**Background**
Packing lines for fruit, bakery goods and portions of meat or fish still do much of their picking by hand, because hard jaws bruise the goods. Small food plants and integrators want a four-finger soft pneumatic gripper that they can order from a catalogue and bolt to a light robot arm. We are a small gripper workshop. This is one layout of several in the range, and we expect to sell 200 a year.

**Goals**
- Carry 600 g at gentle arm speeds, with goods 50 to 100 mm across, round or straight-sided, dry or wet.
- Close within 0.2 s.
- Last one million grips.
- Let the user replace a worn finger with ordinary hex drivers, leaving the robot flange and the air tube undisturbed.
- Leave a separately fed M5 port among the fingers for an optional suction cup.
- Cost no more than 200 euros to make, parts and labour.

**Constraints**
- Robot face: ISO 9409-1-50-4-M6.
- Air: -0.3 to +1.0 bar from the customer's control box, through a push-in fitting with an M5 thread. No electrical supply at the gripper.
- Height from robot face to fingertips: 125 mm at most.
- Diameter with the fingers relaxed: 110 mm at most.
- Mass: 250 g at most, because the arms are small.
- Rooms from 5 to 40 °C, with juice, and washing with water after each shift.
- Surfaces that grip food must suit food contact under Regulation (EC) 1935/2004.
- Tooling money can be spent only on what the whole range shares. Assembly is by hand, in small batches.

---

**What 600 g asks of four fingers**

The goods weigh 0.6 × 9.81 = 5.9 N. If they hang by friction alone, each finger must press with 5.9 / (4 × 0.7) = 2.1 N when dry, taking a friction of 0.7. Wet, at 0.3, it needs 4.9 N. Round goods ask less, because the fingers reach under them.

Pressure also tries to push each finger out of its mounting. Over a root of about 290 mm² at 0.1 N/mm² that is 29 N. With 1.5 N of payload, each root is pulled with about 30 N.

**Round the goods, leaning outward**

Two facing pairs of fingers would suit long goods. But with mountings 25 mm wide side by side, 20 mm fingers would touch a 50 mm fruit with their inner edges only 2.5 mm from its middle. They would press almost entirely in one direction, and the fruit could roll out along the other. I set the four at 90° round one centre instead.

Each finger starts 30 mm from the axis. Hanging straight down, opposite gripping ribs would stand only 37 mm apart at rest. Leaning 15° outward, the last ribs stand about 69 mm apart, in the middle of the range of goods. Pressure then closes the fingers on small goods, and vacuum opens them for large ones. For 100 mm goods each last rib must move out about 16 mm.

**A finger that is its own actuator**

The finger is one hollow piece of food-grade silicone, 60 Shore A, with six folds on its outer side and a thick ribbed wall on its gripping side. Pressure lengthens the folds while the thick wall keeps its length, so the finger curls inward. There is no pivot, bearing or return spring to wash.

The folds are 1 mm thick, 0.85 mm at the thinnest, and the gripping wall 3.4 mm, thinned to 1.7 mm at seven grooves so that it can bend. I estimate 2.4 N at the last rib at 1 bar, which is 2.4 N × 59 mm = 0.14 N m at the root. Folds of 0.8 mm would give perhaps 0.5 N more, but raise the largest strain from about 52 % to 75 %. With a million grips to last, I keep 1 mm.

The finger's mould closes in two halves round a one-piece core, which is stripped out through the root. This is the only mould in the product, and every layout in the range can use the finger.

**Holding rubber without leaking**

A screw straight into silicone would creep loose. Instead, a stainless 303 insert is buttoned into the finger's mouth, and a 304 ring binds the collar round it. The insert's post passes through the socket's roof, and an M3 screw clamps its washer on the post, steel on steel. The post's length therefore sets the squeeze on the finger's lip: 0.6 mm of 3 mm, or 20 %. The tightening torque doesn't alter it.

The top 2.4 mm of the socket tapers like the collar, so the lip can't roll outward off the insert. The lip presses with an estimated 85 N. Adding the full 30 N, the washer bears on the PA12 roof with 115 N / 14.7 mm² = 7.8 MPa, against the 15 MPa that I allow for lasting load. A 4 × 1 mm O-ring seals the post, and a bead on the finger keeps juice out of the socket's mouth.

**Why hub and adapter are two pieces**

In one piece, the finger screws would lie about 15 mm under the robot disc, with no room for a straight driver. So an adapter stays on the robot with the air tube, and a hub carries the fingers.

Two M5 × 25 screws go up between the fingers into headed steel inserts in the adapter. At 0.5 N m each gives about 500 N, which puts 500 / 34.7 = 14 MPa under its head. The insert's head bears on only 17.2 mm², or 29 MPa if its knurl carries nothing, so that head and its counterbore must become wider. Two hollow spigots, 4.85 and 3.85 mm across, carry the air over the joint and locate the hub. As they differ, it fits one way only.

**Air to four fingers alike**

Air enters the adapter's side, crosses the joint through a 3 mm bore and reaches a square ring in the hub. Four equal galleries run from the ring's corners to the sockets. The ring's bore is 3.4 mm, so its two branches offer 2 × 9.1 mm² against 7.1 mm² in the spigot, and it adds no throttle. It passes the screw holes with 2.3 mm of wall.

A second channel runs from the adapter's opposite port to the suction cup's port. Both its ends are plugged until a cup is fitted. There are no cables, and without a cup only one tube.

**Printed nylon, because of 200 a year**

A moulded hub would need a second half to close its curved channels. If its tool cost 15,000 euros, 600 hubs over three years would carry 25 euros each. That is an eighth of the 200 euro limit, for a tool that the rest of the range can't use. Milling would need cross-drilled channels and plugs.

I have both hub and adapter laser-sintered in PA12, with their working holes cut to size and all surfaces sealed with a glossy coat. Channels must be open enough to blow the powder out. Aluminium would also cost mass: the adapter's disc alone, 61 mm across and 4.7 mm thick, would weigh 37 g against 14 g, before its holes.

**Bought parts**

Screws, washers and thread inserts are stainless. The O-rings are FKM: one round the joint's rim, one at each air passage and one on each post. The ports take heat-set M5 inserts.

**Assembly and a finger change**

1. Blow out the channels, then fit the adapter's inserts and the plug in its unused port.
2. Bolt the adapter to the robot with two low-head M6 screws, from below.
3. Button the inserts into the fingers, then add the rings and post seals.
4. Fit and plug the hub's cup port. Push each finger into its socket and drive its screw from above.
5. Lay the joint's O-rings on the hub, lift the hub on to the spigots and drive its two screws from below.
6. Cycle for leaks while gripping a sample, since a freely curling finger puts no gripping moment on its root.

To change a finger, the user takes off only the hub. A 4 mm and a 2 mm driver do the whole job, if the spare finger comes with its insert, ring and post seal fitted.

**Check against the brief**

The model doesn't yet have the deeper bellows, or the wider insert heads and bearing faces for the hub screws, that this text calls for.

- **600 g, dry:** missed on straight-sided 50 mm goods. At an estimated 2.2 N a finger they slip at 4 × 2.2 × 0.7 = 6.2 N. That holds 5.9 N at rest, but the 0.3 N left allows an upward acceleration of only 0.5 m/s². A 75 mm ball should hold, up to about 9 N.
- **600 g, wet:** missed. A 60 mm ball slips at about 6 N, which holds its weight at rest but leaves nothing for lifting. Straight-sided 50 mm goods slip at 4 × 2.2 × 0.3 = 2.6 N, or 270 g, and a 75 mm ball at about 360 g. Before release the bellows must become deeper, until each finger presses straight-sided 50 mm goods with at least 6 N: wet ones then hold up to 4 × 6 × 0.3 = 7.2 N, enough for 600 g at the 2 m/s² upward that I take as gentle, though only if tests confirm the friction of 0.3, and dry ones up to 4 × 6 × 0.7 = 16.8 N. Strain, closing time, diameter, mass and the pull on the roots have to be worked out again before the finger's mould is made.
- **Goods of 50 to 100 mm:** to be tested. I estimate 160 mm between tips at full vacuum.
- **Closing in 0.2 s:** to be tested. At an estimated 600°/s, a 90° curl takes 0.15 s. From full vacuum it is 170° and takes 0.28 s, which misses, so the control box must limit the opening.
- **One million grips:** to be tested, with strain near 52 %.
- **Finger change:** met with such a spare, and with fresh thread lock on the hub screws and the finger's screw.
- **Cup port:** met, but it lies 8.5 mm off the axis, beside the hub screws. A central cup needs a cranked holder, which must come off before the hub screws can be reached.
- **Robot face and air fitting:** met for the bolt circle and the M5 thread. Only two of the flange's four threads are used, and there is no centring spigot. The screws are M6 × 12, which enter the flange by 12 - 4.7 = 7.3 mm. M6 × 8 would enter by only 3.3 mm, and three turns of thread are too few over people's hands. The 7.3 mm must be checked against the thread depth of the customer's flange before the adapter is bolted on. The heads are 4.5 mm from the neck, so the screws are tightened by hand, to 0.9 N m. That puts about 750 / 48.4 = 15.5 MPa on the nylon, over the 15 MPa I allow, so a lower torque has to be set.
- **Air supply:** no electrics, so met there. Tightness from -0.3 to +1.0 bar is to be tested, on each gripper.
- **Height:** met, about 19 + 91 = 110 mm of 125 mm.
- **Relaxed diameter:** met, about 94 mm of 110 mm.
- **Mass:** not shown. 200 g is allowed for, against 250 g at most, but the pieces have still to be added up.
- **5 to 40 °C:** to be tested. Cooling from 20 to 5 °C shrinks the clamped nylon by about 0.03 mm more than the screw and halves the clamp. That leaves about 490 N in all, against some 200 N from the O-rings. At 40 °C the clamp grows by about two thirds instead, to some 24 MPa under the screw heads. In heat the nylon under the heads may creep, so they need wider bearing faces before release, and the hub screws need a check after the first warm days.
- **Washing:** to be tested. Water can reach the screw tips through the adapter's windows, so those parts are stainless.
- **Food contact:** to be tested. The silicone grade is chosen for it, and the moulded finger needs its certificate.
- **200 euros:** not costed. Printed bodies and one shared mould serve it, but parts and labour must be priced before release.

design.py (build123d, millimetres) builds the pieces and their assembly, and ends with product, the parts list, where each made piece names the folder of its shop programs. Its other words: bodies: what moves as one, the first standing still; joins: how the copies of a body hold; joints: a tree, each at 0 in the pose drawn; cables: drawn only; order: each copy with the way it comes from, and how far; show: about six seconds of the product at work; stands: false if it is held, hung or bolted down; mounted: what a wall, door or bench holds; flexes: a piece that bends as the hinge; hosted: borne by the machine named in part_of; part_of: the larger machine; limbs: a latch, tab or flap that bends as part of its piece; yearly: how many are made in a year; spec: the ratings, loads, sizes and flows of such a product; drives: what moves each axis; tools: tool points with their payload.

FILE: design.py
"""Four-finger soft pneumatic gripper: centric hub, fingers 15 degrees outward, 50 mm flange adapter."""
import math

from build123d import *


# ---- Layout
hub_z = 91                  # the joint face between hub and adapter, over the finger tips
finger_count = 4
finger_tilt = 15
seat_radius = 30            # the middle of a socket's mouth, from the axis ...
seat_drop = 23              # ... and under the joint face

# ---- Finger: x outward, z toward the root, origin in the socket's mouth on the screw's axis
finger_length = 77
finger_width = 20
tip_width = 19.2
face_x = -9.5               # the gripping face; depths count from it
face_edge = 0.8
root_depth = 20.5
flare_top = 0.4
root_top = 2.8
collar_top = 9
fold_pitch = 9
first_valley = -4.5
valley_depths = (13.5, 13.2, 12.4, 11, 9.7, 8.2)
crest_depths = (19.5, 19, 18, 16.7, 14.8, 12.8)
last_crest_z = -53
# A flank from valley to crest: (share of its length, share of its height)
flank = ((0, 0), (0.2, 0.12), (0.32, 0.42), (0.46, 0.75), (0.7, 0.95), (1, 1))
# The wedge under the last crest: (z, depth)
wedge = ((-54.5, 12.2), (-56, 10.5), (-57.5, 8.3), (-59, 6.3), (-60.5, 5), (-62, 4.5), (-63.5, 4.3), (-65, 4.2))
blade = 4.1
tip_round = 1.8
tip_angles = (0, 18, 36, 54, 72)
fullness = {"valley": 0.54, "crest": 0.56, "root": 0.6, "blade": 0.8}
rib_count = 7
rib_pitch = 8.5
first_rib = -8.6
rib_height = 2
rib_foot, rib_top = 3.8, 3.4
rib_inset, rib_bevel, rib_corner, rib_sink = 1, 0.6, 0.4, 0.2
first_groove = -4.5
groove_radius, groove_depth = 2, 1.7
fold_wall = 1               # over the bellows and the sides, 0.85 at the thinnest
root_wall = 3.6
grip_wall = 3.4             # 1.7 behind the grooves
chamber_end, chamber_step = -56.5, 0.75
chamber_corner = 1.8        # the chamber is widest this far over its floor
# From the floor into the side: (share of the corner's height, share of the half width)
corner_round = ((0, 0.68), (0, 0.83), (0.35, 0.98))
chamber_narrowing = 0.3     # toward the tip, so that the low last valleys stay round inside
chamber_angles = range(90, -1, -15)

# ---- Finger root: D-shaped outlines about one centre
d_centre = 1
bead_height = 1.4
bead_squeeze = 0.5          # in the socket's mouth, where it keeps out juice and wash water
collar_radius, collar_back, collar_corner = 9, -8.5, 4
collar_taper = 0.8          # leads the ring on
plug_radius, plug_back, plug_corner = 7, -6.5, 3
plug_bottom = 0.5
nose_angle = 30             # the insert's nose is as small as the finger's mouth, and spreads it
neck_gap = 0.4              # under the socket's ceiling
plug_air_d, plug_air_x = 3, 4.3
post_bore, post_play = 5.5, 0.1
post_seal_bore, post_cord = 4, 1  # squeezed 25 % between the post's step and the bore
post_step = 1.4
root_thread, root_pitch = 3, 0.5
thread_depth, tap_drill_depth = 6.2, 7.5
lip_width, lip_height, lip_chamfer = 1.3, 3, 0.5
lip_squeeze = 0.6           # 20 % of the lip
ring_thickness, ring_width = 1.2, 1.4
ring_groove, ring_squeeze = 0.25, 0.25

# ---- Hub: origin in the middle of the joint face
boss_d = 31
boss_height = 10
boss_blend = 3
notch_blend = 1.2
hub_height = 22
arm_width, arm_reach = 17, 19.5
arm_blend, arm_edge, arm_root = 3, 1.5, 1.4
socket_width = 25
socket_back, socket_front = -12.8, 13.6
socket_height = 20.3
socket_corner, socket_edge, socket_rim = 2.5, 2.4, 0.7
socket_play, lead_in = 0.2, 0.4
hub_screw_y = 5.5
head_room = 5.5             # the hub screws' heads lie sunk in the underside
passage_x = 7.5
rim_seal_bore, rim_cord = 28, 1.5
passage_seal_bore, passage_cord = 5, 1.8
seal_squeeze = 0.25         # of the cord
passage_seat_d = 9.4
air_d, air_bend = 4, 2.6
gallery_z = 13.3            # over a socket's mouth
well_d, well_top = 9, 15.5
funnel_d, funnel_height = 6.7, 1.8  # leads the post and its seal into their bore
manifold_side, manifold_d, manifold_z = 21, 3.4, -7.5  # a square ring in the boss, its corners toward the sockets
cup_x, cup_air_d = -8.5, 3  # the cup's port lies beside the hub screws' heads

# ---- Adapter: origin in the middle of the joint face
adapter_height = 19
disc_d = 61
disc_thickness = 4.7
disc_edge = 0.3
neck_floor = 4
window_y, window_blend, window_opening = 9.5, 1, 7.5
port_x, port_z = 16, 8
port_boss_width, port_boss_edge = 10.5, 0.6
outer_circle = 50           # ISO 9409-1-50-4-M6
middle_circle = 40          # ISO 9409-1-40-4-M6
inner_circle = 31.5         # two holes of ISO 9409-1-31.5-4-M5
m6_hole = 6.2               # 0.2 wider than the screw
m5_hole = 5.3               # 0.3 wider than the screw
counterbore_d = 9.3
# Two hollow spigots stand in the hub's passages as its dowels; the thicker goes into the fingers' passage only: (x, hole in the hub, own bore)
spigots = ((passage_x, 5, 3), (-passage_x, air_d, 2.2))
spigot_length, spigot_play, spigot_chamfer = 4, 0.15, 0.3
spigot_room, spigot_root = 4.5, 1.5

# ---- Bought parts
insert_d, insert_length = 7.1, 5.8
insert_hole, insert_hole_depth = 6.4, 7  # the knurl melts 0.35 into the wall
insert_core = 6.45
neck_insert_length, neck_insert_head_d, neck_insert_head = 5, 8.5, 1.2  # its shank ends short of the joint face
washer_bore, washer_d, washer_thickness = 3.2, 7, 0.8
root_screw_length = 6
hub_screw_length = 25
cup_plug_length = 5
robot_screw_length = 12     # 7.3 of it in the robot's flange

# ---- Worked out from the sizes above
UP = (Align.CENTER, Align.CENTER, Align.MIN)
DOWN = (Align.CENTER, Align.CENTER, Align.MAX)
finger_angles = [360 / finger_count * k for k in range(finger_count)]
tip_z = collar_top - finger_length
valleys = [first_valley - fold_pitch * k for k in range(len(valley_depths))]
lip_z = collar_top - lip_height
ceiling_z = collar_top - lip_squeeze
pocket_taper = collar_taper * (ceiling_z - lip_z) / lip_height
neck_top = ceiling_z - neck_gap
nose_height = lip_width / math.tan(math.radians(nose_angle))
post_d = post_bore - post_play
ring_z = root_top
ring_bore = -ring_groove - ring_squeeze
rim_depth, passage_depth = rim_cord * (1 - seal_squeeze), passage_cord * (1 - seal_squeeze)
tilt = math.radians(finger_tilt)
manifold_radius = manifold_side / math.sqrt(2) - air_bend * (math.sqrt(2) - 1)
gallery_length = (seat_radius - gallery_z * math.sin(tilt) - manifold_radius) / math.cos(tilt)
gallery_rise = manifold_z + seat_drop - gallery_z * math.cos(tilt) + gallery_length * math.sin(tilt)
neck_insert_shank = neck_insert_length - neck_insert_head
neck_height = adapter_height - disc_thickness
hub_screws = [(0, hub_screw_y), (0, -hub_screw_y)]
hub_heads = [Pos(x, y, head_room - hub_height) * Rot(180, 0, 0) for x, y in hub_screws]
m5_holes = [(0, inner_circle / 2), (0, -inner_circle / 2)]
m6_holes = [(circle / 2 * math.cos(math.radians(a)), circle / 2 * math.sin(math.radians(a)))
            for circle, first in ((outer_circle, 0), (middle_circle, 45)) for a in range(first, 360, 90)]


def seat(angle):
    """A socket's frame in the hub's."""
    return Rot(0, 0, angle) * Pos(seat_radius, 0, -seat_drop) * Rot(0, -finger_tilt, 0)


def d_outline(z, radius, back, corner, centre=d_centre):
    """A D, flat toward the gripper's axis."""
    with BuildSketch(Plane.XY.offset(z)) as outline:
        with BuildLine():
            Polyline((centre, radius), (back, radius), (back, -radius), (centre, -radius))
            ThreePointArc((centre, -radius), (centre + radius, 0), (centre, radius))
        make_face()
        fillet(outline.vertices().group_by(Axis.X)[0], corner)
    return outline.sketch


def plug_outline(z, grow=0):
    """The root insert's flange, or an outline parallel to it."""
    return d_outline(z, plug_radius + grow, plug_back - grow, plug_corner + grow)


def collar_outline(z, grow=0):
    """The finger's collar, or an outline parallel to it."""
    return d_outline(z, collar_radius + grow, collar_back - grow, collar_corner + grow)


def root_outline(z, grow=0):
    """The finger's root, or an outline parallel to it."""
    return d_outline(z, finger_width / 2 + grow, face_x - grow, face_edge + grow)


def socket_outline(back):
    return d_outline(0, socket_width / 2, back, socket_corner, socket_front - socket_width / 2)


# ---- Finger
def half_width(z):
    """The finger narrows a little from its root to its tip."""
    return (finger_width + (tip_width - finger_width) * z / tip_z) / 2


def arched_section(z, poles):
    """A smooth arch on these poles, closed by a straight line."""
    spans = len(poles) - 3
    with BuildLine(Plane.XY.offset(z)) as section:
        BSpline(poles, [0, 0, 0, *range(spans + 1), spans, spans, spans], 3)
        Line(poles[-1], poles[0])
    return Face(Wire(section.edges()))


def finger_section(z, back, front, half, full, edge=face_edge):
    """Flat on the gripping side, arched on the bellows side: the higher full, the squarer the arch."""
    start, rise = back + edge, front - back - edge
    crown = (24 - full) / 23  # brings the arch's middle to front
    side = [(back, half - edge), (back, half - edge / 2), (back + edge / 2, half), (start, half),
            (start + full * rise, half), (start + crown * rise, full * half)]
    return arched_section(z, side + [(x, -y) for x, y in reversed(side)])


def bellows_rows():
    """(z, depth, fullness) from the root, over the six folds, down to the blade."""
    crest_z = [z - fold_pitch / 2 for z in valleys[:-1]] + [last_crest_z]
    crests = [(flare_top, root_depth, fullness["root"])] + [(z, d, fullness["crest"]) for z, d in zip(crest_z, crest_depths)]
    rows = [(flare_top + k, root_depth, fullness["root"]) for k in (2, 1, 0)]
    for k, (z, depth) in enumerate(zip(valleys, valley_depths)):
        for (z1, depth1, full1), steps in ((crests[k], flank[-2::-1]), (crests[k + 1], flank[1:])):
            rows += [(z + (z1 - z) * s, depth + (depth1 - depth) * h, fullness["valley"] + (full1 - fullness["valley"]) * h) for s, h in steps]
    for z, depth in wedge:
        share = (crest_depths[-1] - depth) / (crest_depths[-1] - blade)
        rows.append((z, depth, fullness["crest"] + (fullness["blade"] - fullness["crest"]) * share))
    return rows


def chamber_sections():
    """The air chamber: flat on the gripping wall, with round corners, and elsewhere one wall's thickness inside the bellows"""
    floor = face_x + grip_wall
    centre = floor + chamber_corner
    # Points all over the bellows' outside
    arches = [finger_section(z, face_x, face_x + depth, half_width(z), full).edges().sort_by(SortBy.LENGTH)[-1] for z, depth, full in bellows_rows()]
    rings = [[tuple(arch @ (k / 80)) for k in range(81)] for arch in arches]
    skin = [[a + (b - a) * k / 6 for a, b in zip(p, q)] for upper, lower in zip(rings, rings[1:]) for p, q in zip(upper, lower) for k in range(6)]
    sections = []
    for k in range(round((plug_bottom - chamber_end) / chamber_step) + 1):
        z = plug_bottom - k * chamber_step
        wall = fold_wall + (root_wall - fold_wall) * max(0, (z - first_valley) / (plug_bottom - first_valley)) ** 2
        narrow = 1 - chamber_narrowing * (z / chamber_end) ** 5
        near = [(x - centre, y, wall ** 2 - (at - z) ** 2) for x, y, at in skin if abs(at - z) < wall and y >= 0]
        # From over the middle of the floor, each ray ends where it comes within one wall of the outside
        arch = []
        for angle in map(math.radians, chamber_angles):
            c, s = math.cos(angle), math.sin(angle)
            reach = min(x * c + y * s - math.sqrt(room - (y * c - x * s) ** 2) for x, y, room in near if room > (y * c - x * s) ** 2 and x * c + y * s > 0)
            arch.append((centre + reach * c, reach * s * narrow))
        side = [(floor + up * chamber_corner, out * arch[0][1]) for up, out in corner_round] + arch
        sections.append(arched_section(z, side + [(x, -y) for x, y in side[-2::-1]]))
    return sections


def tip_section(angle):
    """A section of the blade's rounded end."""
    inset = tip_round * (1 - math.cos(math.radians(angle)))
    z = tip_z + tip_round * (1 - math.sin(math.radians(angle)) / math.sin(math.radians(tip_angles[-1])))
    return finger_section(z, face_x + inset, face_x + blade - inset, half_width(z) - inset, fullness["blade"], face_edge - inset / 4)


def finger_solid():
    """The finger's outside: root, bellows, blade, ribbed wall and collar."""
    bellows = [finger_section(z, face_x, face_x + depth, half_width(z), full) for z, depth, full in bellows_rows()]
    tip = [tip_section(angle) for angle in tip_angles]
    with BuildPart() as finger:
        loft(bellows + tip[:1])
        loft(tip)
        split(bisect_by=Plane.XY, keep=Keep.BOTTOM)
        # A groove over each rib lets the gripping wall fold
        with Locations([(face_x + groove_depth - groove_radius, 0, first_groove - rib_pitch * k) for k in range(rib_count)]):
            Cylinder(groove_radius, 2 * finger_width, rotation=(90, 0, 180), mode=Mode.SUBTRACT)
        # The gripping ribs, with bevelled ends
        for z in [first_rib - rib_pitch * k for k in range(rib_count)]:
            length = 2 * (half_width(z) - rib_inset)
            with BuildSketch(Plane.YZ.shift_origin((0, 0, z)).offset(face_x + rib_sink)):
                RectangleRounded(length, rib_foot, rib_corner)
            with BuildSketch(Plane.YZ.shift_origin((0, 0, z)).offset(face_x - rib_height)):
                RectangleRounded(length - 2 * rib_bevel, rib_top, rib_corner)
            loft()
        # The bead fills the socket's mouth flush with its rim, and tapers to lead in
        bead = socket_play + bead_squeeze
        extrude(root_outline(0, bead), bead_height)
        loft([root_outline(bead_height, bead), root_outline(root_top)])
        # The collar, with the ring's groove at its foot
        extrude(collar_outline(ring_z, -ring_groove), ring_thickness)
        extrude(collar_outline(ring_z + ring_thickness), lip_z - ring_z - ring_thickness)
        loft([collar_outline(lip_z), collar_outline(collar_top, -collar_taper)])
    return finger.part


def plug_flange():
    """The root insert's flange with its tapered nose"""
    with BuildPart() as flange:
        loft([plug_outline(plug_bottom, -lip_width), plug_outline(plug_bottom + nose_height)])
        extrude(plug_outline(lip_z), plug_bottom + nose_height - lip_z)
    return flange.part


def finger_chamber():
    """The air chamber, the root insert's room, and the chamfered mouth inside the sealing lip"""
    sections = chamber_sections()
    with BuildPart() as chamber:
        loft(sections)
        add(plug_flange())
        extrude(plug_outline(lip_z, -lip_width), lip_height - lip_chamfer)
        loft([plug_outline(collar_top - lip_chamfer, -lip_width), plug_outline(collar_top, lip_chamfer - lip_width)])
    return chamber.part


def make_finger():
    """One hollow piece of food-grade silicone, 60 Shore A."""
    with BuildPart() as finger:
        add(finger_solid())
        add(finger_chamber(), mode=Mode.SUBTRACT)
    return finger.part


def make_root_insert():
    """Its post reaches through the socket's roof, so the screw clamps steel on steel, in a blind thread outside the air.
    The post's length sets the squeeze of the finger's lip, and the lip is the spring that keeps the washer on the roof"""
    with BuildPart() as insert:
        add(plug_flange())
        extrude(plug_outline(lip_z, -lip_width), neck_top - lip_z)
        with Locations((0, 0, neck_top)):
            Cylinder(post_d / 2, socket_height - post_step - neck_top, align=UP)
        with Locations((0, 0, socket_height)):
            Cylinder(post_seal_bore / 2, post_step, align=DOWN)
            Hole(root_thread / 2, thread_depth)
            Hole((root_thread - root_pitch) / 2, tap_drill_depth)
        with Locations((plug_air_x, 0, neck_top)):
            Hole(plug_air_d / 2, neck_top - plug_bottom)
    return insert.part


def make_collar_ring():
    """Binds the finger's collar onto the root insert"""
    with BuildPart() as ring:
        extrude(collar_outline(0, ring_bore + ring_width), ring_thickness)
        extrude(collar_outline(0, ring_bore), ring_thickness, mode=Mode.SUBTRACT)
    return ring.part


# ---- Hub and adapter
def air_way(*corners):
    """A round channel along these points, with swept bends."""
    with BuildPart() as way:
        with BuildLine() as path:
            FilletPolyline(*corners, radius=air_bend)
        with BuildSketch(Plane(corners[0], z_dir=Vector(corners[1]) - Vector(corners[0]))):
            Circle(air_d / 2)
        sweep(path=path.line)
    return way.part


def manifold():
    """The ring that feeds the four galleries. It runs outside the hub screws and the cup's channel"""
    with BuildPart() as ring:
        with BuildSketch(Plane.XY.offset(manifold_z), mode=Mode.PRIVATE) as plan:
            RectangleRounded(manifold_side, manifold_side, air_bend, rotation=45)
        path = plan.sketch.wire()
        with BuildSketch(Plane(path @ 0, z_dir=path % 0)):
            Circle(manifold_d / 2)
        sweep(path=path)
    return ring.part


def insert_room():
    """The hole of a thread insert, with a lead-in that its rim fills"""
    with BuildPart() as room:
        Cylinder(insert_hole / 2, insert_hole_depth, align=DOWN)
        Cone(insert_hole / 2, insert_d / 2, (insert_d - insert_hole) / 2, align=DOWN)
    return room.part


def hub_quarter():
    """The socket toward +x, the shoulder that blends its top into the boss."""
    frame = Plane(seat(0))
    along = Axis(frame.origin, frame.z_dir)
    with BuildPart() as socket:
        extrude(seat(0) * socket_outline(socket_back), socket_height)
        fillet(socket.faces().sort_by(along)[-1].edges(), socket_edge)
        fillet(socket.faces().sort_by(along)[0].edges(), socket_rim)
    with BuildPart() as cross:
        with BuildSketch(Plane.XY.offset(-hub_height)) as plan:
            Rectangle(2 * arm_reach, arm_width)
            Rectangle(arm_width, 2 * arm_reach)
            fillet(plan.vertices().sort_by_distance((0, 0, 0))[:4], arm_blend)
        extrude(amount=hub_height - boss_height)
        fillet(cross.faces().sort_by(Axis.Z)[0].edges(), arm_edge)
    with BuildPart() as quarter:
        extrude(seat(0) * socket_outline(-2 * seat_radius), socket_height)
        fillet(quarter.faces().sort_by(along)[-1].edges(), socket_edge)
        split(bisect_by=Plane.YZ, keep=Keep.TOP)
        Cylinder(boss_d / 2, 2 * hub_height, rotation=(0, 0, 180), align=DOWN)
        fillet([e for e in quarter.edges(Select.NEW) if e.center().Z > -hub_height and e.center().X > 1], boss_blend)
        split(bisect_by=Plane.XY.offset(-boss_height), keep=Keep.TOP)
        split(bisect_by=Plane(frame.origin, z_dir=frame.x_dir), keep=Keep.BOTTOM)
        add(socket.part)
        add(cross.part)
        # Where the arm meets the socket's flat
        places = [(e, frame.to_local_coords(e @ 0.5)) for e in quarter.edges() if (e @ 0.5).Z < -boss_height - 1]
        fillet([e for e, p in places if abs(p.X - socket_back) < 0.01 and abs(p.Y) < arm_width / 2 + 0.01 and p.Z > 2 * socket_rim], arm_root)
        for side in (1, -1):
            split(bisect_by=Plane((0, 0, 0), z_dir=(1, side, 0)), keep=Keep.TOP)
    return quarter.part


def socket_room():
    """What a socket holds, in its own frame: the finger's pocket, the post's bore and the air's way"""
    ring_room = ring_z + ring_thickness + lead_in
    with BuildPart() as room:
        loft([root_outline(-lead_in, socket_play + 2 * lead_in), root_outline(lead_in, socket_play)])
        extrude(root_outline(lead_in, socket_play), ring_room - lead_in)
        loft([root_outline(ring_room, socket_play), collar_outline(lip_z)])
        # The collar seats in a taper of its own size, which keeps the lip on the root insert's flange and seals all round
        loft([collar_outline(lip_z), collar_outline(ceiling_z, -pocket_taper)])
        Cylinder(post_bore / 2, socket_height + 1, align=UP)
        with Locations((0, 0, well_top)):
            Cone(funnel_d / 2, post_bore / 2, funnel_height, align=UP)
        # The air comes down from the ring and along the gallery, flows round the post in the well, and drops into the root insert's hole
        with BuildSketch(Plane.XY.offset(ceiling_z)):
            Circle(well_d / 2)
            with Locations((plug_air_x, 0)):
                Circle(air_d / 2)
        extrude(amount=well_top - ceiling_z)
        foot = Vector(-gallery_length, 0, gallery_z)
        add(air_way((0, 0, gallery_z), foot, foot + Vector(math.sin(tilt), 0, math.cos(tilt)) * gallery_rise))
    return room.part


def make_hub():
    """Boss, cross and four sockets in one sintered piece, with all air channels inside."""
    with BuildPart() as hub:
        with PolarLocations(0, finger_count):
            add(hub_quarter())
        # The notches where neighbouring shoulders meet
        middles = [(e, e @ 0.5) for e in hub.edges() if all(abs(abs(p.X) - abs(p.Y)) < 0.01 for p in (e @ 0, e @ 1))]
        fillet([e for e, p in middles if abs(abs(p.X) - abs(p.Y)) < 0.01 and math.hypot(p.X, p.Y) > boss_d / 2 + 0.1 and p.Z > -boss_height + 0.1], notch_blend)
        with Locations([seat(angle) for angle in finger_angles]):
            add(socket_room(), mode=Mode.SUBTRACT)
        # The joint face: a rebate for the rim seal, two seal seats round the spigots' holes
        with BuildSketch():
            Circle(boss_d / 2 + 1)
            Circle(rim_seal_bore / 2, mode=Mode.SUBTRACT)
        extrude(amount=-rim_depth, mode=Mode.SUBTRACT)
        for x, hole, _ in spigots:
            with Locations((x, 0)):
                Cylinder(passage_seat_d / 2, passage_depth, align=DOWN, mode=Mode.SUBTRACT)
            with Locations((x, 0, -passage_depth)):
                Cone(hole / 2, hole / 2 + spigot_chamfer, spigot_chamfer, align=DOWN, mode=Mode.SUBTRACT)
                Cylinder(hole / 2, spigot_room - passage_depth, align=DOWN, mode=Mode.SUBTRACT)
        # The hub screws go in from below, between the fingers
        with Locations(hub_heads):
            with Locations((0, 0, head_room)):
                CounterBoreHole(m5_hole / 2, counterbore_d / 2, head_room, hub_height)
        # The fingers' channel drops into a ring that feeds four equal galleries
        add(manifold(), mode=Mode.SUBTRACT)
        add(air_way((passage_x, 0, 0), (passage_x, 0, manifold_z), (manifold_radius, 0, manifold_z)), mode=Mode.SUBTRACT)
        # The second channel passes through that ring to the port of the optional suction cup
        with Locations((-passage_x, 0)):
            Cylinder(cup_air_d / 2, hub_height, align=DOWN, mode=Mode.SUBTRACT)
        with Locations(Pos(cup_x, 0, -hub_height) * Rot(180, 0, 0)):
            add(insert_room(), mode=Mode.SUBTRACT)
    return hub.part


def make_adapter():
    """Flange disc and neck in one sintered piece; the port toward +x feeds the fingers, the other the optional cup."""
    with BuildPart() as adapter:
        with BuildSketch() as neck:
            Circle(boss_d / 2)
            Rectangle(2 * port_x, port_boss_width)
            fillet([v for v in neck.vertices() if abs(v.Y) > 1], port_boss_edge)
        extrude(amount=neck_height)
        # Windows for the heads of screws on the inner circle; each opens into a counterbore
        with PolarLocations(0, 2):
            with Locations((0, window_y, neck_floor)):
                add(window(), mode=Mode.SUBTRACT)
        with Locations((0, 0, neck_height)):
            Cylinder(disc_d / 2, disc_thickness, align=UP)
        fillet(adapter.edges().filter_by(GeomType.CIRCLE).group_by(SortBy.RADIUS)[-1], disc_edge)
        fillet([e for e in adapter.edges().filter_by(GeomType.CIRCLE) if abs(e.radius - boss_d / 2) < 0.01 and abs(e.arc_center.Z - neck_floor) < 0.01], disc_edge)
        with Locations((0, 0, adapter_height)):
            with Locations(m6_holes):
                Hole(m6_hole / 2, disc_thickness)
            with Locations(m5_holes):
                Hole(m5_hole / 2, disc_thickness)
            with Locations(hub_screws):
                CounterBoreHole(insert_hole / 2, counterbore_d / 2, adapter_height - neck_floor)
        # The floors of the counterbores take the inserts of the hub screws
        with Locations([(x, y, neck_floor) for x, y in hub_screws]):
            add(insert_room(), mode=Mode.SUBTRACT)
        # The spigots, which also keep the passage seals from being sucked in
        for x, hole, bore in spigots:
            with Locations((x, 0)):
                Cylinder((hole - spigot_play) / 2, spigot_length, align=DOWN)
        chamfer(adapter.edges().group_by(Axis.Z)[0], spigot_chamfer)
        for x, hole, bore in spigots:
            with Locations((x, 0, spigot_root)):
                Cylinder(bore / 2, spigot_root + spigot_length, align=DOWN, mode=Mode.SUBTRACT)
        # The ports' holes, with the drill's point, and their channels down to the hub
        with PolarLocations(0, 2):
            add(air_way((passage_x, 0, spigot_root), (passage_x, 0, port_z), (port_x, 0, port_z)), mode=Mode.SUBTRACT)
            with Locations(Pos(port_x, 0, port_z) * Rot(0, 90, 0)):
                add(insert_room(), mode=Mode.SUBTRACT)
                with Locations((0, 0, -insert_hole_depth)):
                    Cone(0, insert_hole / 2, 0.3 * insert_hole, align=DOWN, mode=Mode.SUBTRACT)
    return adapter.part


def window():
    """A window of the neck, from the foot of its back wall."""
    with BuildPart() as cut:
        Box(boss_d, boss_d, neck_height, align=(Align.CENTER, Align.MIN, Align.MIN))
        fillet(cut.edges().filter_by(Axis.X).sort_by_distance((0, 0, 0))[0], window_blend)
        with Locations((0, 0, window_blend)):
            Box(window_opening, 2 * (window_y - hub_screw_y), neck_height - window_blend, align=UP)
    return cut.part


# ---- Bought parts, to their standards' sizes
def cap_screw(d, length, head_d, head_height, key, key_depth):
    with BuildPart() as screw:
        Cylinder(head_d / 2, head_height, align=UP)
        fillet(screw.edges().sort_by(Axis.Z)[-1], d / 10)
        Cylinder(d / 2, length, align=DOWN)
        chamfer(screw.edges().sort_by(Axis.Z)[0], d / 10)
        with BuildSketch(Plane.XY.offset(head_height)):
            RegularPolygon(key / 2, 6, major_radius=False)
        extrude(amount=-key_depth, mode=Mode.SUBTRACT)
    return screw.part


def make_hub_screw():
    """ISO 4762 M5"""
    return cap_screw(5, hub_screw_length, 8.5, 5, 4, 2.5)


def make_robot_screw():
    """DIN 7984 M6, low head"""
    return cap_screw(6, robot_screw_length, 10, 4, 4, 3)


def make_root_screw():
    """ISO 7380 M3, button head"""
    head_d, head_height, rim, crown_d, key = 5.7, 1.65, 0.25, 2.6, 2
    with BuildPart() as screw:
        with BuildSketch(Plane.XZ):
            with BuildLine():
                Polyline((crown_d / 2, head_height), (0, head_height), (0, 0), (head_d / 2, 0), (head_d / 2, rim))
                RadiusArc((head_d / 2, rim), (crown_d / 2, head_height), -3.3)
            make_face()
        revolve(axis=Axis.Z)
        Cylinder(root_thread / 2, root_screw_length, align=DOWN)
        chamfer(screw.edges().sort_by(Axis.Z)[0], 0.35)
        with BuildSketch(Plane.XY.offset(head_height)):
            RegularPolygon(key / 2, 6, major_radius=False)
        extrude(amount=-1.1, mode=Mode.SUBTRACT)
    return screw.part


def make_root_washer():
    """Captive on the root screw; it carries the finger on the socket's roof and shuts the post seal's groove."""
    with BuildPart() as washer:
        Cylinder(washer_d / 2, washer_thickness, align=UP)
        Hole(washer_bore / 2)
    return washer.part


def make_cup_plug():
    """ISO 4026 M5, set in with thread sealant at each end of the cup's channel while no cup is fitted"""
    with BuildPart() as plug:
        Cylinder(5 / 2, cup_plug_length, align=DOWN)
        chamfer(plug.edges().sort_by(Axis.Z)[0], 0.6)
        with BuildSketch():
            RegularPolygon(2.5 / 2, 6, major_radius=False)
        extrude(amount=-2, mode=Mode.SUBTRACT)
    return plug.part


def make_thread_insert():
    """Heat-set, M5 x 0.8; in a port it takes a push-in fitting that seals on its face."""
    with BuildPart() as insert:
        Cylinder(insert_core / 2, insert_length, align=DOWN)
        chamfer(insert.edges().sort_by(Axis.Z)[0], 0.3)
        Cone(insert_core / 2, insert_d / 2, (insert_d - insert_core) / 2, align=DOWN)
        CounterSinkHole(5 / 2, 5.4 / 2, counter_sink_angle=90)
    return insert.part


def make_neck_insert():
    """Headed, M5 x 0.8, pressed in cold through the disc; the hub screw draws its head onto the neck's floor."""
    with BuildPart() as insert:
        Cylinder(insert_core / 2, neck_insert_shank, align=DOWN)
        chamfer(insert.edges().sort_by(Axis.Z)[0], 0.3)
        Cone(insert_core / 2, insert_d / 2, (insert_d - insert_core) / 2, align=DOWN)
        Cylinder(neck_insert_head_d / 2, neck_insert_head, align=UP)
        with Locations(Pos(0, 0, -neck_insert_shank) * Rot(180, 0, 0)):
            CounterSinkHole(5 / 2, 5.4 / 2, counter_sink_angle=90)
    return insert.part


def make_o_ring(bore, cord):
    with BuildPart() as ring:
        Torus((bore + cord) / 2, cord / 2)
    return ring.part


joint_face = Pos(0, 0, hub_z)
seats = [joint_face * seat(angle) for angle in finger_angles]

if __name__ == "__main__":
    finger, root_insert, collar_ring = make_finger(), make_root_insert(), make_collar_ring()
    root_screw, root_washer, thread_insert = make_root_screw(), make_root_washer(), make_thread_insert()
    hub_screw, robot_screw, neck_insert = make_hub_screw(), make_robot_screw(), make_neck_insert()
    passage_seal, post_seal = make_o_ring(passage_seal_bore, passage_cord), make_o_ring(post_seal_bore, post_cord)
    cup_plug, cup_port = make_cup_plug(), joint_face * Pos(cup_x, 0, -hub_height) * Rot(180, 0, 0)
    ports = [joint_face * Pos(side * port_x, 0, port_z) * Rot(0, side * 90, 0) for side in (1, -1)]
    assembly = Compound(children=[
        joint_face * make_hub(),  # Hub-1
        joint_face * make_adapter(),  # Adapter-1
        *[place * finger for place in seats],  # Finger
        *[place * root_insert for place in seats],  # Root insert
        *[place * Pos(0, 0, ring_z) * collar_ring for place in seats],  # Collar ring
        *[place * Pos(0, 0, socket_height - post_step / 2) * post_seal for place in seats],  # Post seal
        *[place * Pos(0, 0, socket_height) * root_washer for place in seats],  # Root washer
        *[place * Pos(0, 0, socket_height + washer_thickness) * root_screw for place in seats],  # Root screw
        *[joint_face * Pos(x, y, neck_floor) * neck_insert for x, y in hub_screws],  # Neck insert
        cup_port * thread_insert,  # Thread insert-1
        *[port * thread_insert for port in ports],  # Thread insert
        *[port * cup_plug for port in (cup_port, ports[1])],  # Cup plug
        joint_face * Pos(0, 0, -rim_depth / 2) * make_o_ring(rim_seal_bore, rim_cord),  # Rim seal-1
        *[joint_face * Pos(side * passage_x, 0, -passage_depth / 2) * passage_seal for side in (1, -1)],  # Passage seal
        *[joint_face * place * hub_screw for place in hub_heads],  # Hub screw
        *[joint_face * Pos(0, side * outer_circle / 2, neck_height) * Rot(180, 0, 0) * robot_screw for side in (1, -1)],  # Robot screw
    ])

fingers = {n: Plane(place) for n, place in enumerate(seats, 1)}
bend_x, bend_z = face_x + grip_wall, -1
knuckle = 3                 # the valley at which a finger's outer half curls on
knuckle_x = -2
payload_kg = 0.6
finger_torque = 0.14        # N m at 1 bar
grip_z = first_rib - rib_pitch * (rib_count - 1)
stainless = {"material": "stainless steel 304", "finish": "stainless steel"}
screw_with_washer = f"button head screw M3x{root_screw_length} to ISO 7380 with captive washer {washer_d} x {washer_thickness}, stainless, thread lock"
seal_rubber = {"material": "rubber FKM", "finish": "#353535 rubber"}


def on_finger(n, x, z):
    """A point in the middle plane of finger n."""
    return list(fingers[n].from_local_coords((x, 0, z)))


def curl(root, tip, seconds):
    """All fingers share one channel, and so bend alike."""
    return {"move": {name: angle for n in fingers for name, angle in ((f"finger {n}", root), (f"finger {n} tip", tip))}, "seconds": seconds}


product = {
    "name": "Four-finger soft pneumatic gripper",
    "yearly": 200,  # one layout of many from a small maker
    "pieces": {
        "Hub": {"folder": "hub", "material": "PA12", "finish": "#686966 paint"},
        "Adapter": {"folder": "adapter", "material": "PA12", "finish": "#686966 paint"},
        "Finger": {"folder": "finger", "material": "silicone", "finish": "#246686 rubber"},
        "Root insert": {"folder": "root_insert", "material": "stainless steel 303", "finish": "stainless steel",
                        "threads": [{"male": False, "d": root_thread, "pitch": root_pitch, "from": [0, 0, socket_height], "to": [0, 0, socket_height - thread_depth]}]},
        "Collar ring": {"folder": "collar_ring", **stainless},
        "Post seal": {"bought": f"ORING {post_seal_bore}x{post_cord}", **seal_rubber},
        "Root washer": {"bought": screw_with_washer, **stainless, "grams": 0.1},
        "Root screw": {"bought": screw_with_washer, **stainless, "grams": 0.5,
                       "threads": [{"male": True, "d": root_thread, "pitch": root_pitch, "from": [0, 0, 0], "to": [0, 0, -root_screw_length]}]},
        "Thread insert": {"bought": f"heat-set thread insert M5 x {insert_length}, knurled to {insert_d}, stainless", **stainless, "grams": 0.7,
                          "threads": [{"male": False, "d": 5, "pitch": 0.8, "from": [0, 0, 0], "to": [0, 0, -insert_length]}]},
        "Neck insert": {"bought": f"headed press-in thread insert for plastics M5 x {neck_insert_length}, knurled to {insert_d}, head {neck_insert_head_d} x {neck_insert_head}, stainless",
                        **stainless, "grams": 0.8,
                        "threads": [{"male": False, "d": 5, "pitch": 0.8, "from": [0, 0, -neck_insert_shank], "to": [0, 0, neck_insert_head]}]},
        "Cup plug": {"bought": f"ISO4026 M5x{cup_plug_length}", **stainless},
        "Rim seal": {"bought": f"ORING {rim_seal_bore}x{rim_cord}", **seal_rubber},
        "Passage seal": {"bought": f"ORING {passage_seal_bore}x{passage_cord}", **seal_rubber},
        "Hub screw": {"bought": f"ISO4762 M5x{hub_screw_length}, thread lock", **stainless},
        "Robot screw": {"bought": f"DIN 7984 low head cap screw M6x{robot_screw_length}, stainless, thread lock", **stainless, "grams": 4.8, "hosted": True,
                        "threads": [{"male": True, "d": 6, "pitch": 1, "from": [0, 0, 0], "to": [0, 0, -robot_screw_length]}]},
    },
    "bodies": {"hub": ["Hub-1"], **{f"finger {n}": [f"Finger-{n}"] for n in fingers}},
    "joins": [["Thread insert-1", "Hub-1", "press"],
              *[[insert, "Adapter-1", "press"] for insert in ("Thread insert-2", "Thread insert-3", "Neck insert-1", "Neck insert-2")]],
    # A finger curls all along its gripping wall: a free tip turns about 90 degrees inward (+) at 1 bar and 80 outward (-) at -0.3 bar.
    "joints": [{"name": f"finger {n}", "type": "hinge", "on": "hub", "moves": f"finger {n}", "flexes": f"Finger-{n}",
                "at": on_finger(n, bend_x, bend_z), "axis": list(frame.y_dir), "range": [-45, 28]} for n, frame in fingers.items()],
    "limbs": [{"name": f"finger {n} tip", "of": f"Finger-{n}", "box": [[-finger_width, -finger_width, tip_z - 1], [finger_width, finger_width, valleys[knuckle]]],
               "at": on_finger(n, knuckle_x, valleys[knuckle]), "axis": list(frame.y_dir), "range": [-30, 45]}
              for n, frame in fingers.items()],
    "drives": [{"joint": f"finger {n}", "by": [f"Root insert-{n}", f"Finger-{n}"], "rated": finger_torque, "peak": finger_torque, "speed": 600} for n in fingers],
    # A ball of 60, which they reach under, slips at 12 N dry and 6 N wet; larger and straight-sided goods hang by friction alone, and want less weight when wet
    "tools": [{"on": f"Finger-{n}", "at": on_finger(n, face_x - rib_height, grip_z), "payload_kg": payload_kg / finger_count} for n in fingers],
    # Supply: air at -0.3 to +1.0 bar, from a control box of its own, at the M5 port toward +x. The gripper has no electrics
    "cables": [],
    # Root screws take 0.3 N m, steel on steel. The others clamp PA12, which bears 15 MPa for good: hub screws 0.5 N m, robot screws 0.9.
    # A finger stays in its socket by its bead while it is screwed; it is changed with the hub off, by a straight driver.
    # The adapter is bolted to the robot by itself. The hub follows with its fingers and seals, and is screwed on from below, between the fingers
    "order": [
        {"put": ["Adapter-1"]},
        {"put": ["Neck insert-1", "Neck insert-2"], "from": [0, 0, 1], "travel": 25},
        {"put": ["Thread insert-2"], "from": [1, 0, 0], "travel": 25},
        {"put": ["Thread insert-3"], "from": [-1, 0, 0], "travel": 25},
        {"put": ["Cup plug-2"], "from": [-1, 0, 0], "travel": 25},
        {"put": ["Robot screw-1", "Robot screw-2"], "from": [0, 0, -1], "travel": 30},
        *[{"group": f"finger {n}", "steps": [
            {"put": [f"Finger-{n}"]},
            *[{"put": [f"{piece}-{n}"], "from": list(frame.z_dir), "travel": 25} for piece in ("Root insert", "Collar ring", "Post seal")]]}
          for n, frame in fingers.items()],
        {"group": "hub", "steps": [
            {"put": ["Hub-1"]},
            {"put": ["Thread insert-1"], "from": [0, 0, -1], "travel": 15},
            {"put": ["Cup plug-1"], "from": [0, 0, -1], "travel": 15},
            *[step for n, frame in fingers.items() for step in (
                {"put": [f"@finger {n}"], "from": list(-frame.z_dir), "travel": 30},
                {"put": [f"Root screw-{n}", f"Root washer-{n}"], "from": list(frame.z_dir), "travel": 15})],
            {"put": ["Rim seal-1", "Passage seal-1", "Passage seal-2"], "from": [0, 0, 1], "travel": 15}]},
        {"put": ["@hub"], "from": [0, 0, -1], "travel": 20},
        {"put": ["Hub screw-1", "Hub screw-2"], "from": [0, 0, -1], "travel": 100},
    ],
    "show": [curl(-36, -30, 1.4), curl(13, 23, 1.4), curl(13, 23, 1.2), curl(-20, -20, 1.1), curl(0, 0, 0.9)],
    "stands": False,
    "mounted": ["Adapter-1", "Robot screw-1", "Robot screw-2"],
    "part_of": "robot arm",
    "spec": {
        "grams": 200,
        "use": "wet",  # meat, fish and fruit
        "mates": [["Adapter-1", f"PCD {outer_circle}"], ["Thread insert-2", "M5"]],
        # Pressure in the channels; pressure and payload pull on each finger's root
        "loads": [{"in": "Hub-1", "bar": 1}, {"in": "Adapter-1", "bar": 1},
                  *[{"on": f"Root insert-{n}", "newtons": 30, "way": list(-frame.z_dir)} for n, frame in fingers.items()]],
        "flows": [{"of": "air", "bar": 1, "in": [port_x - 1, 0, hub_z + port_z], "out": on_finger(n, face_x + grip_wall + 2, last_crest_z), "bore": plug_air_d}
                  for n in fingers],
    },
}
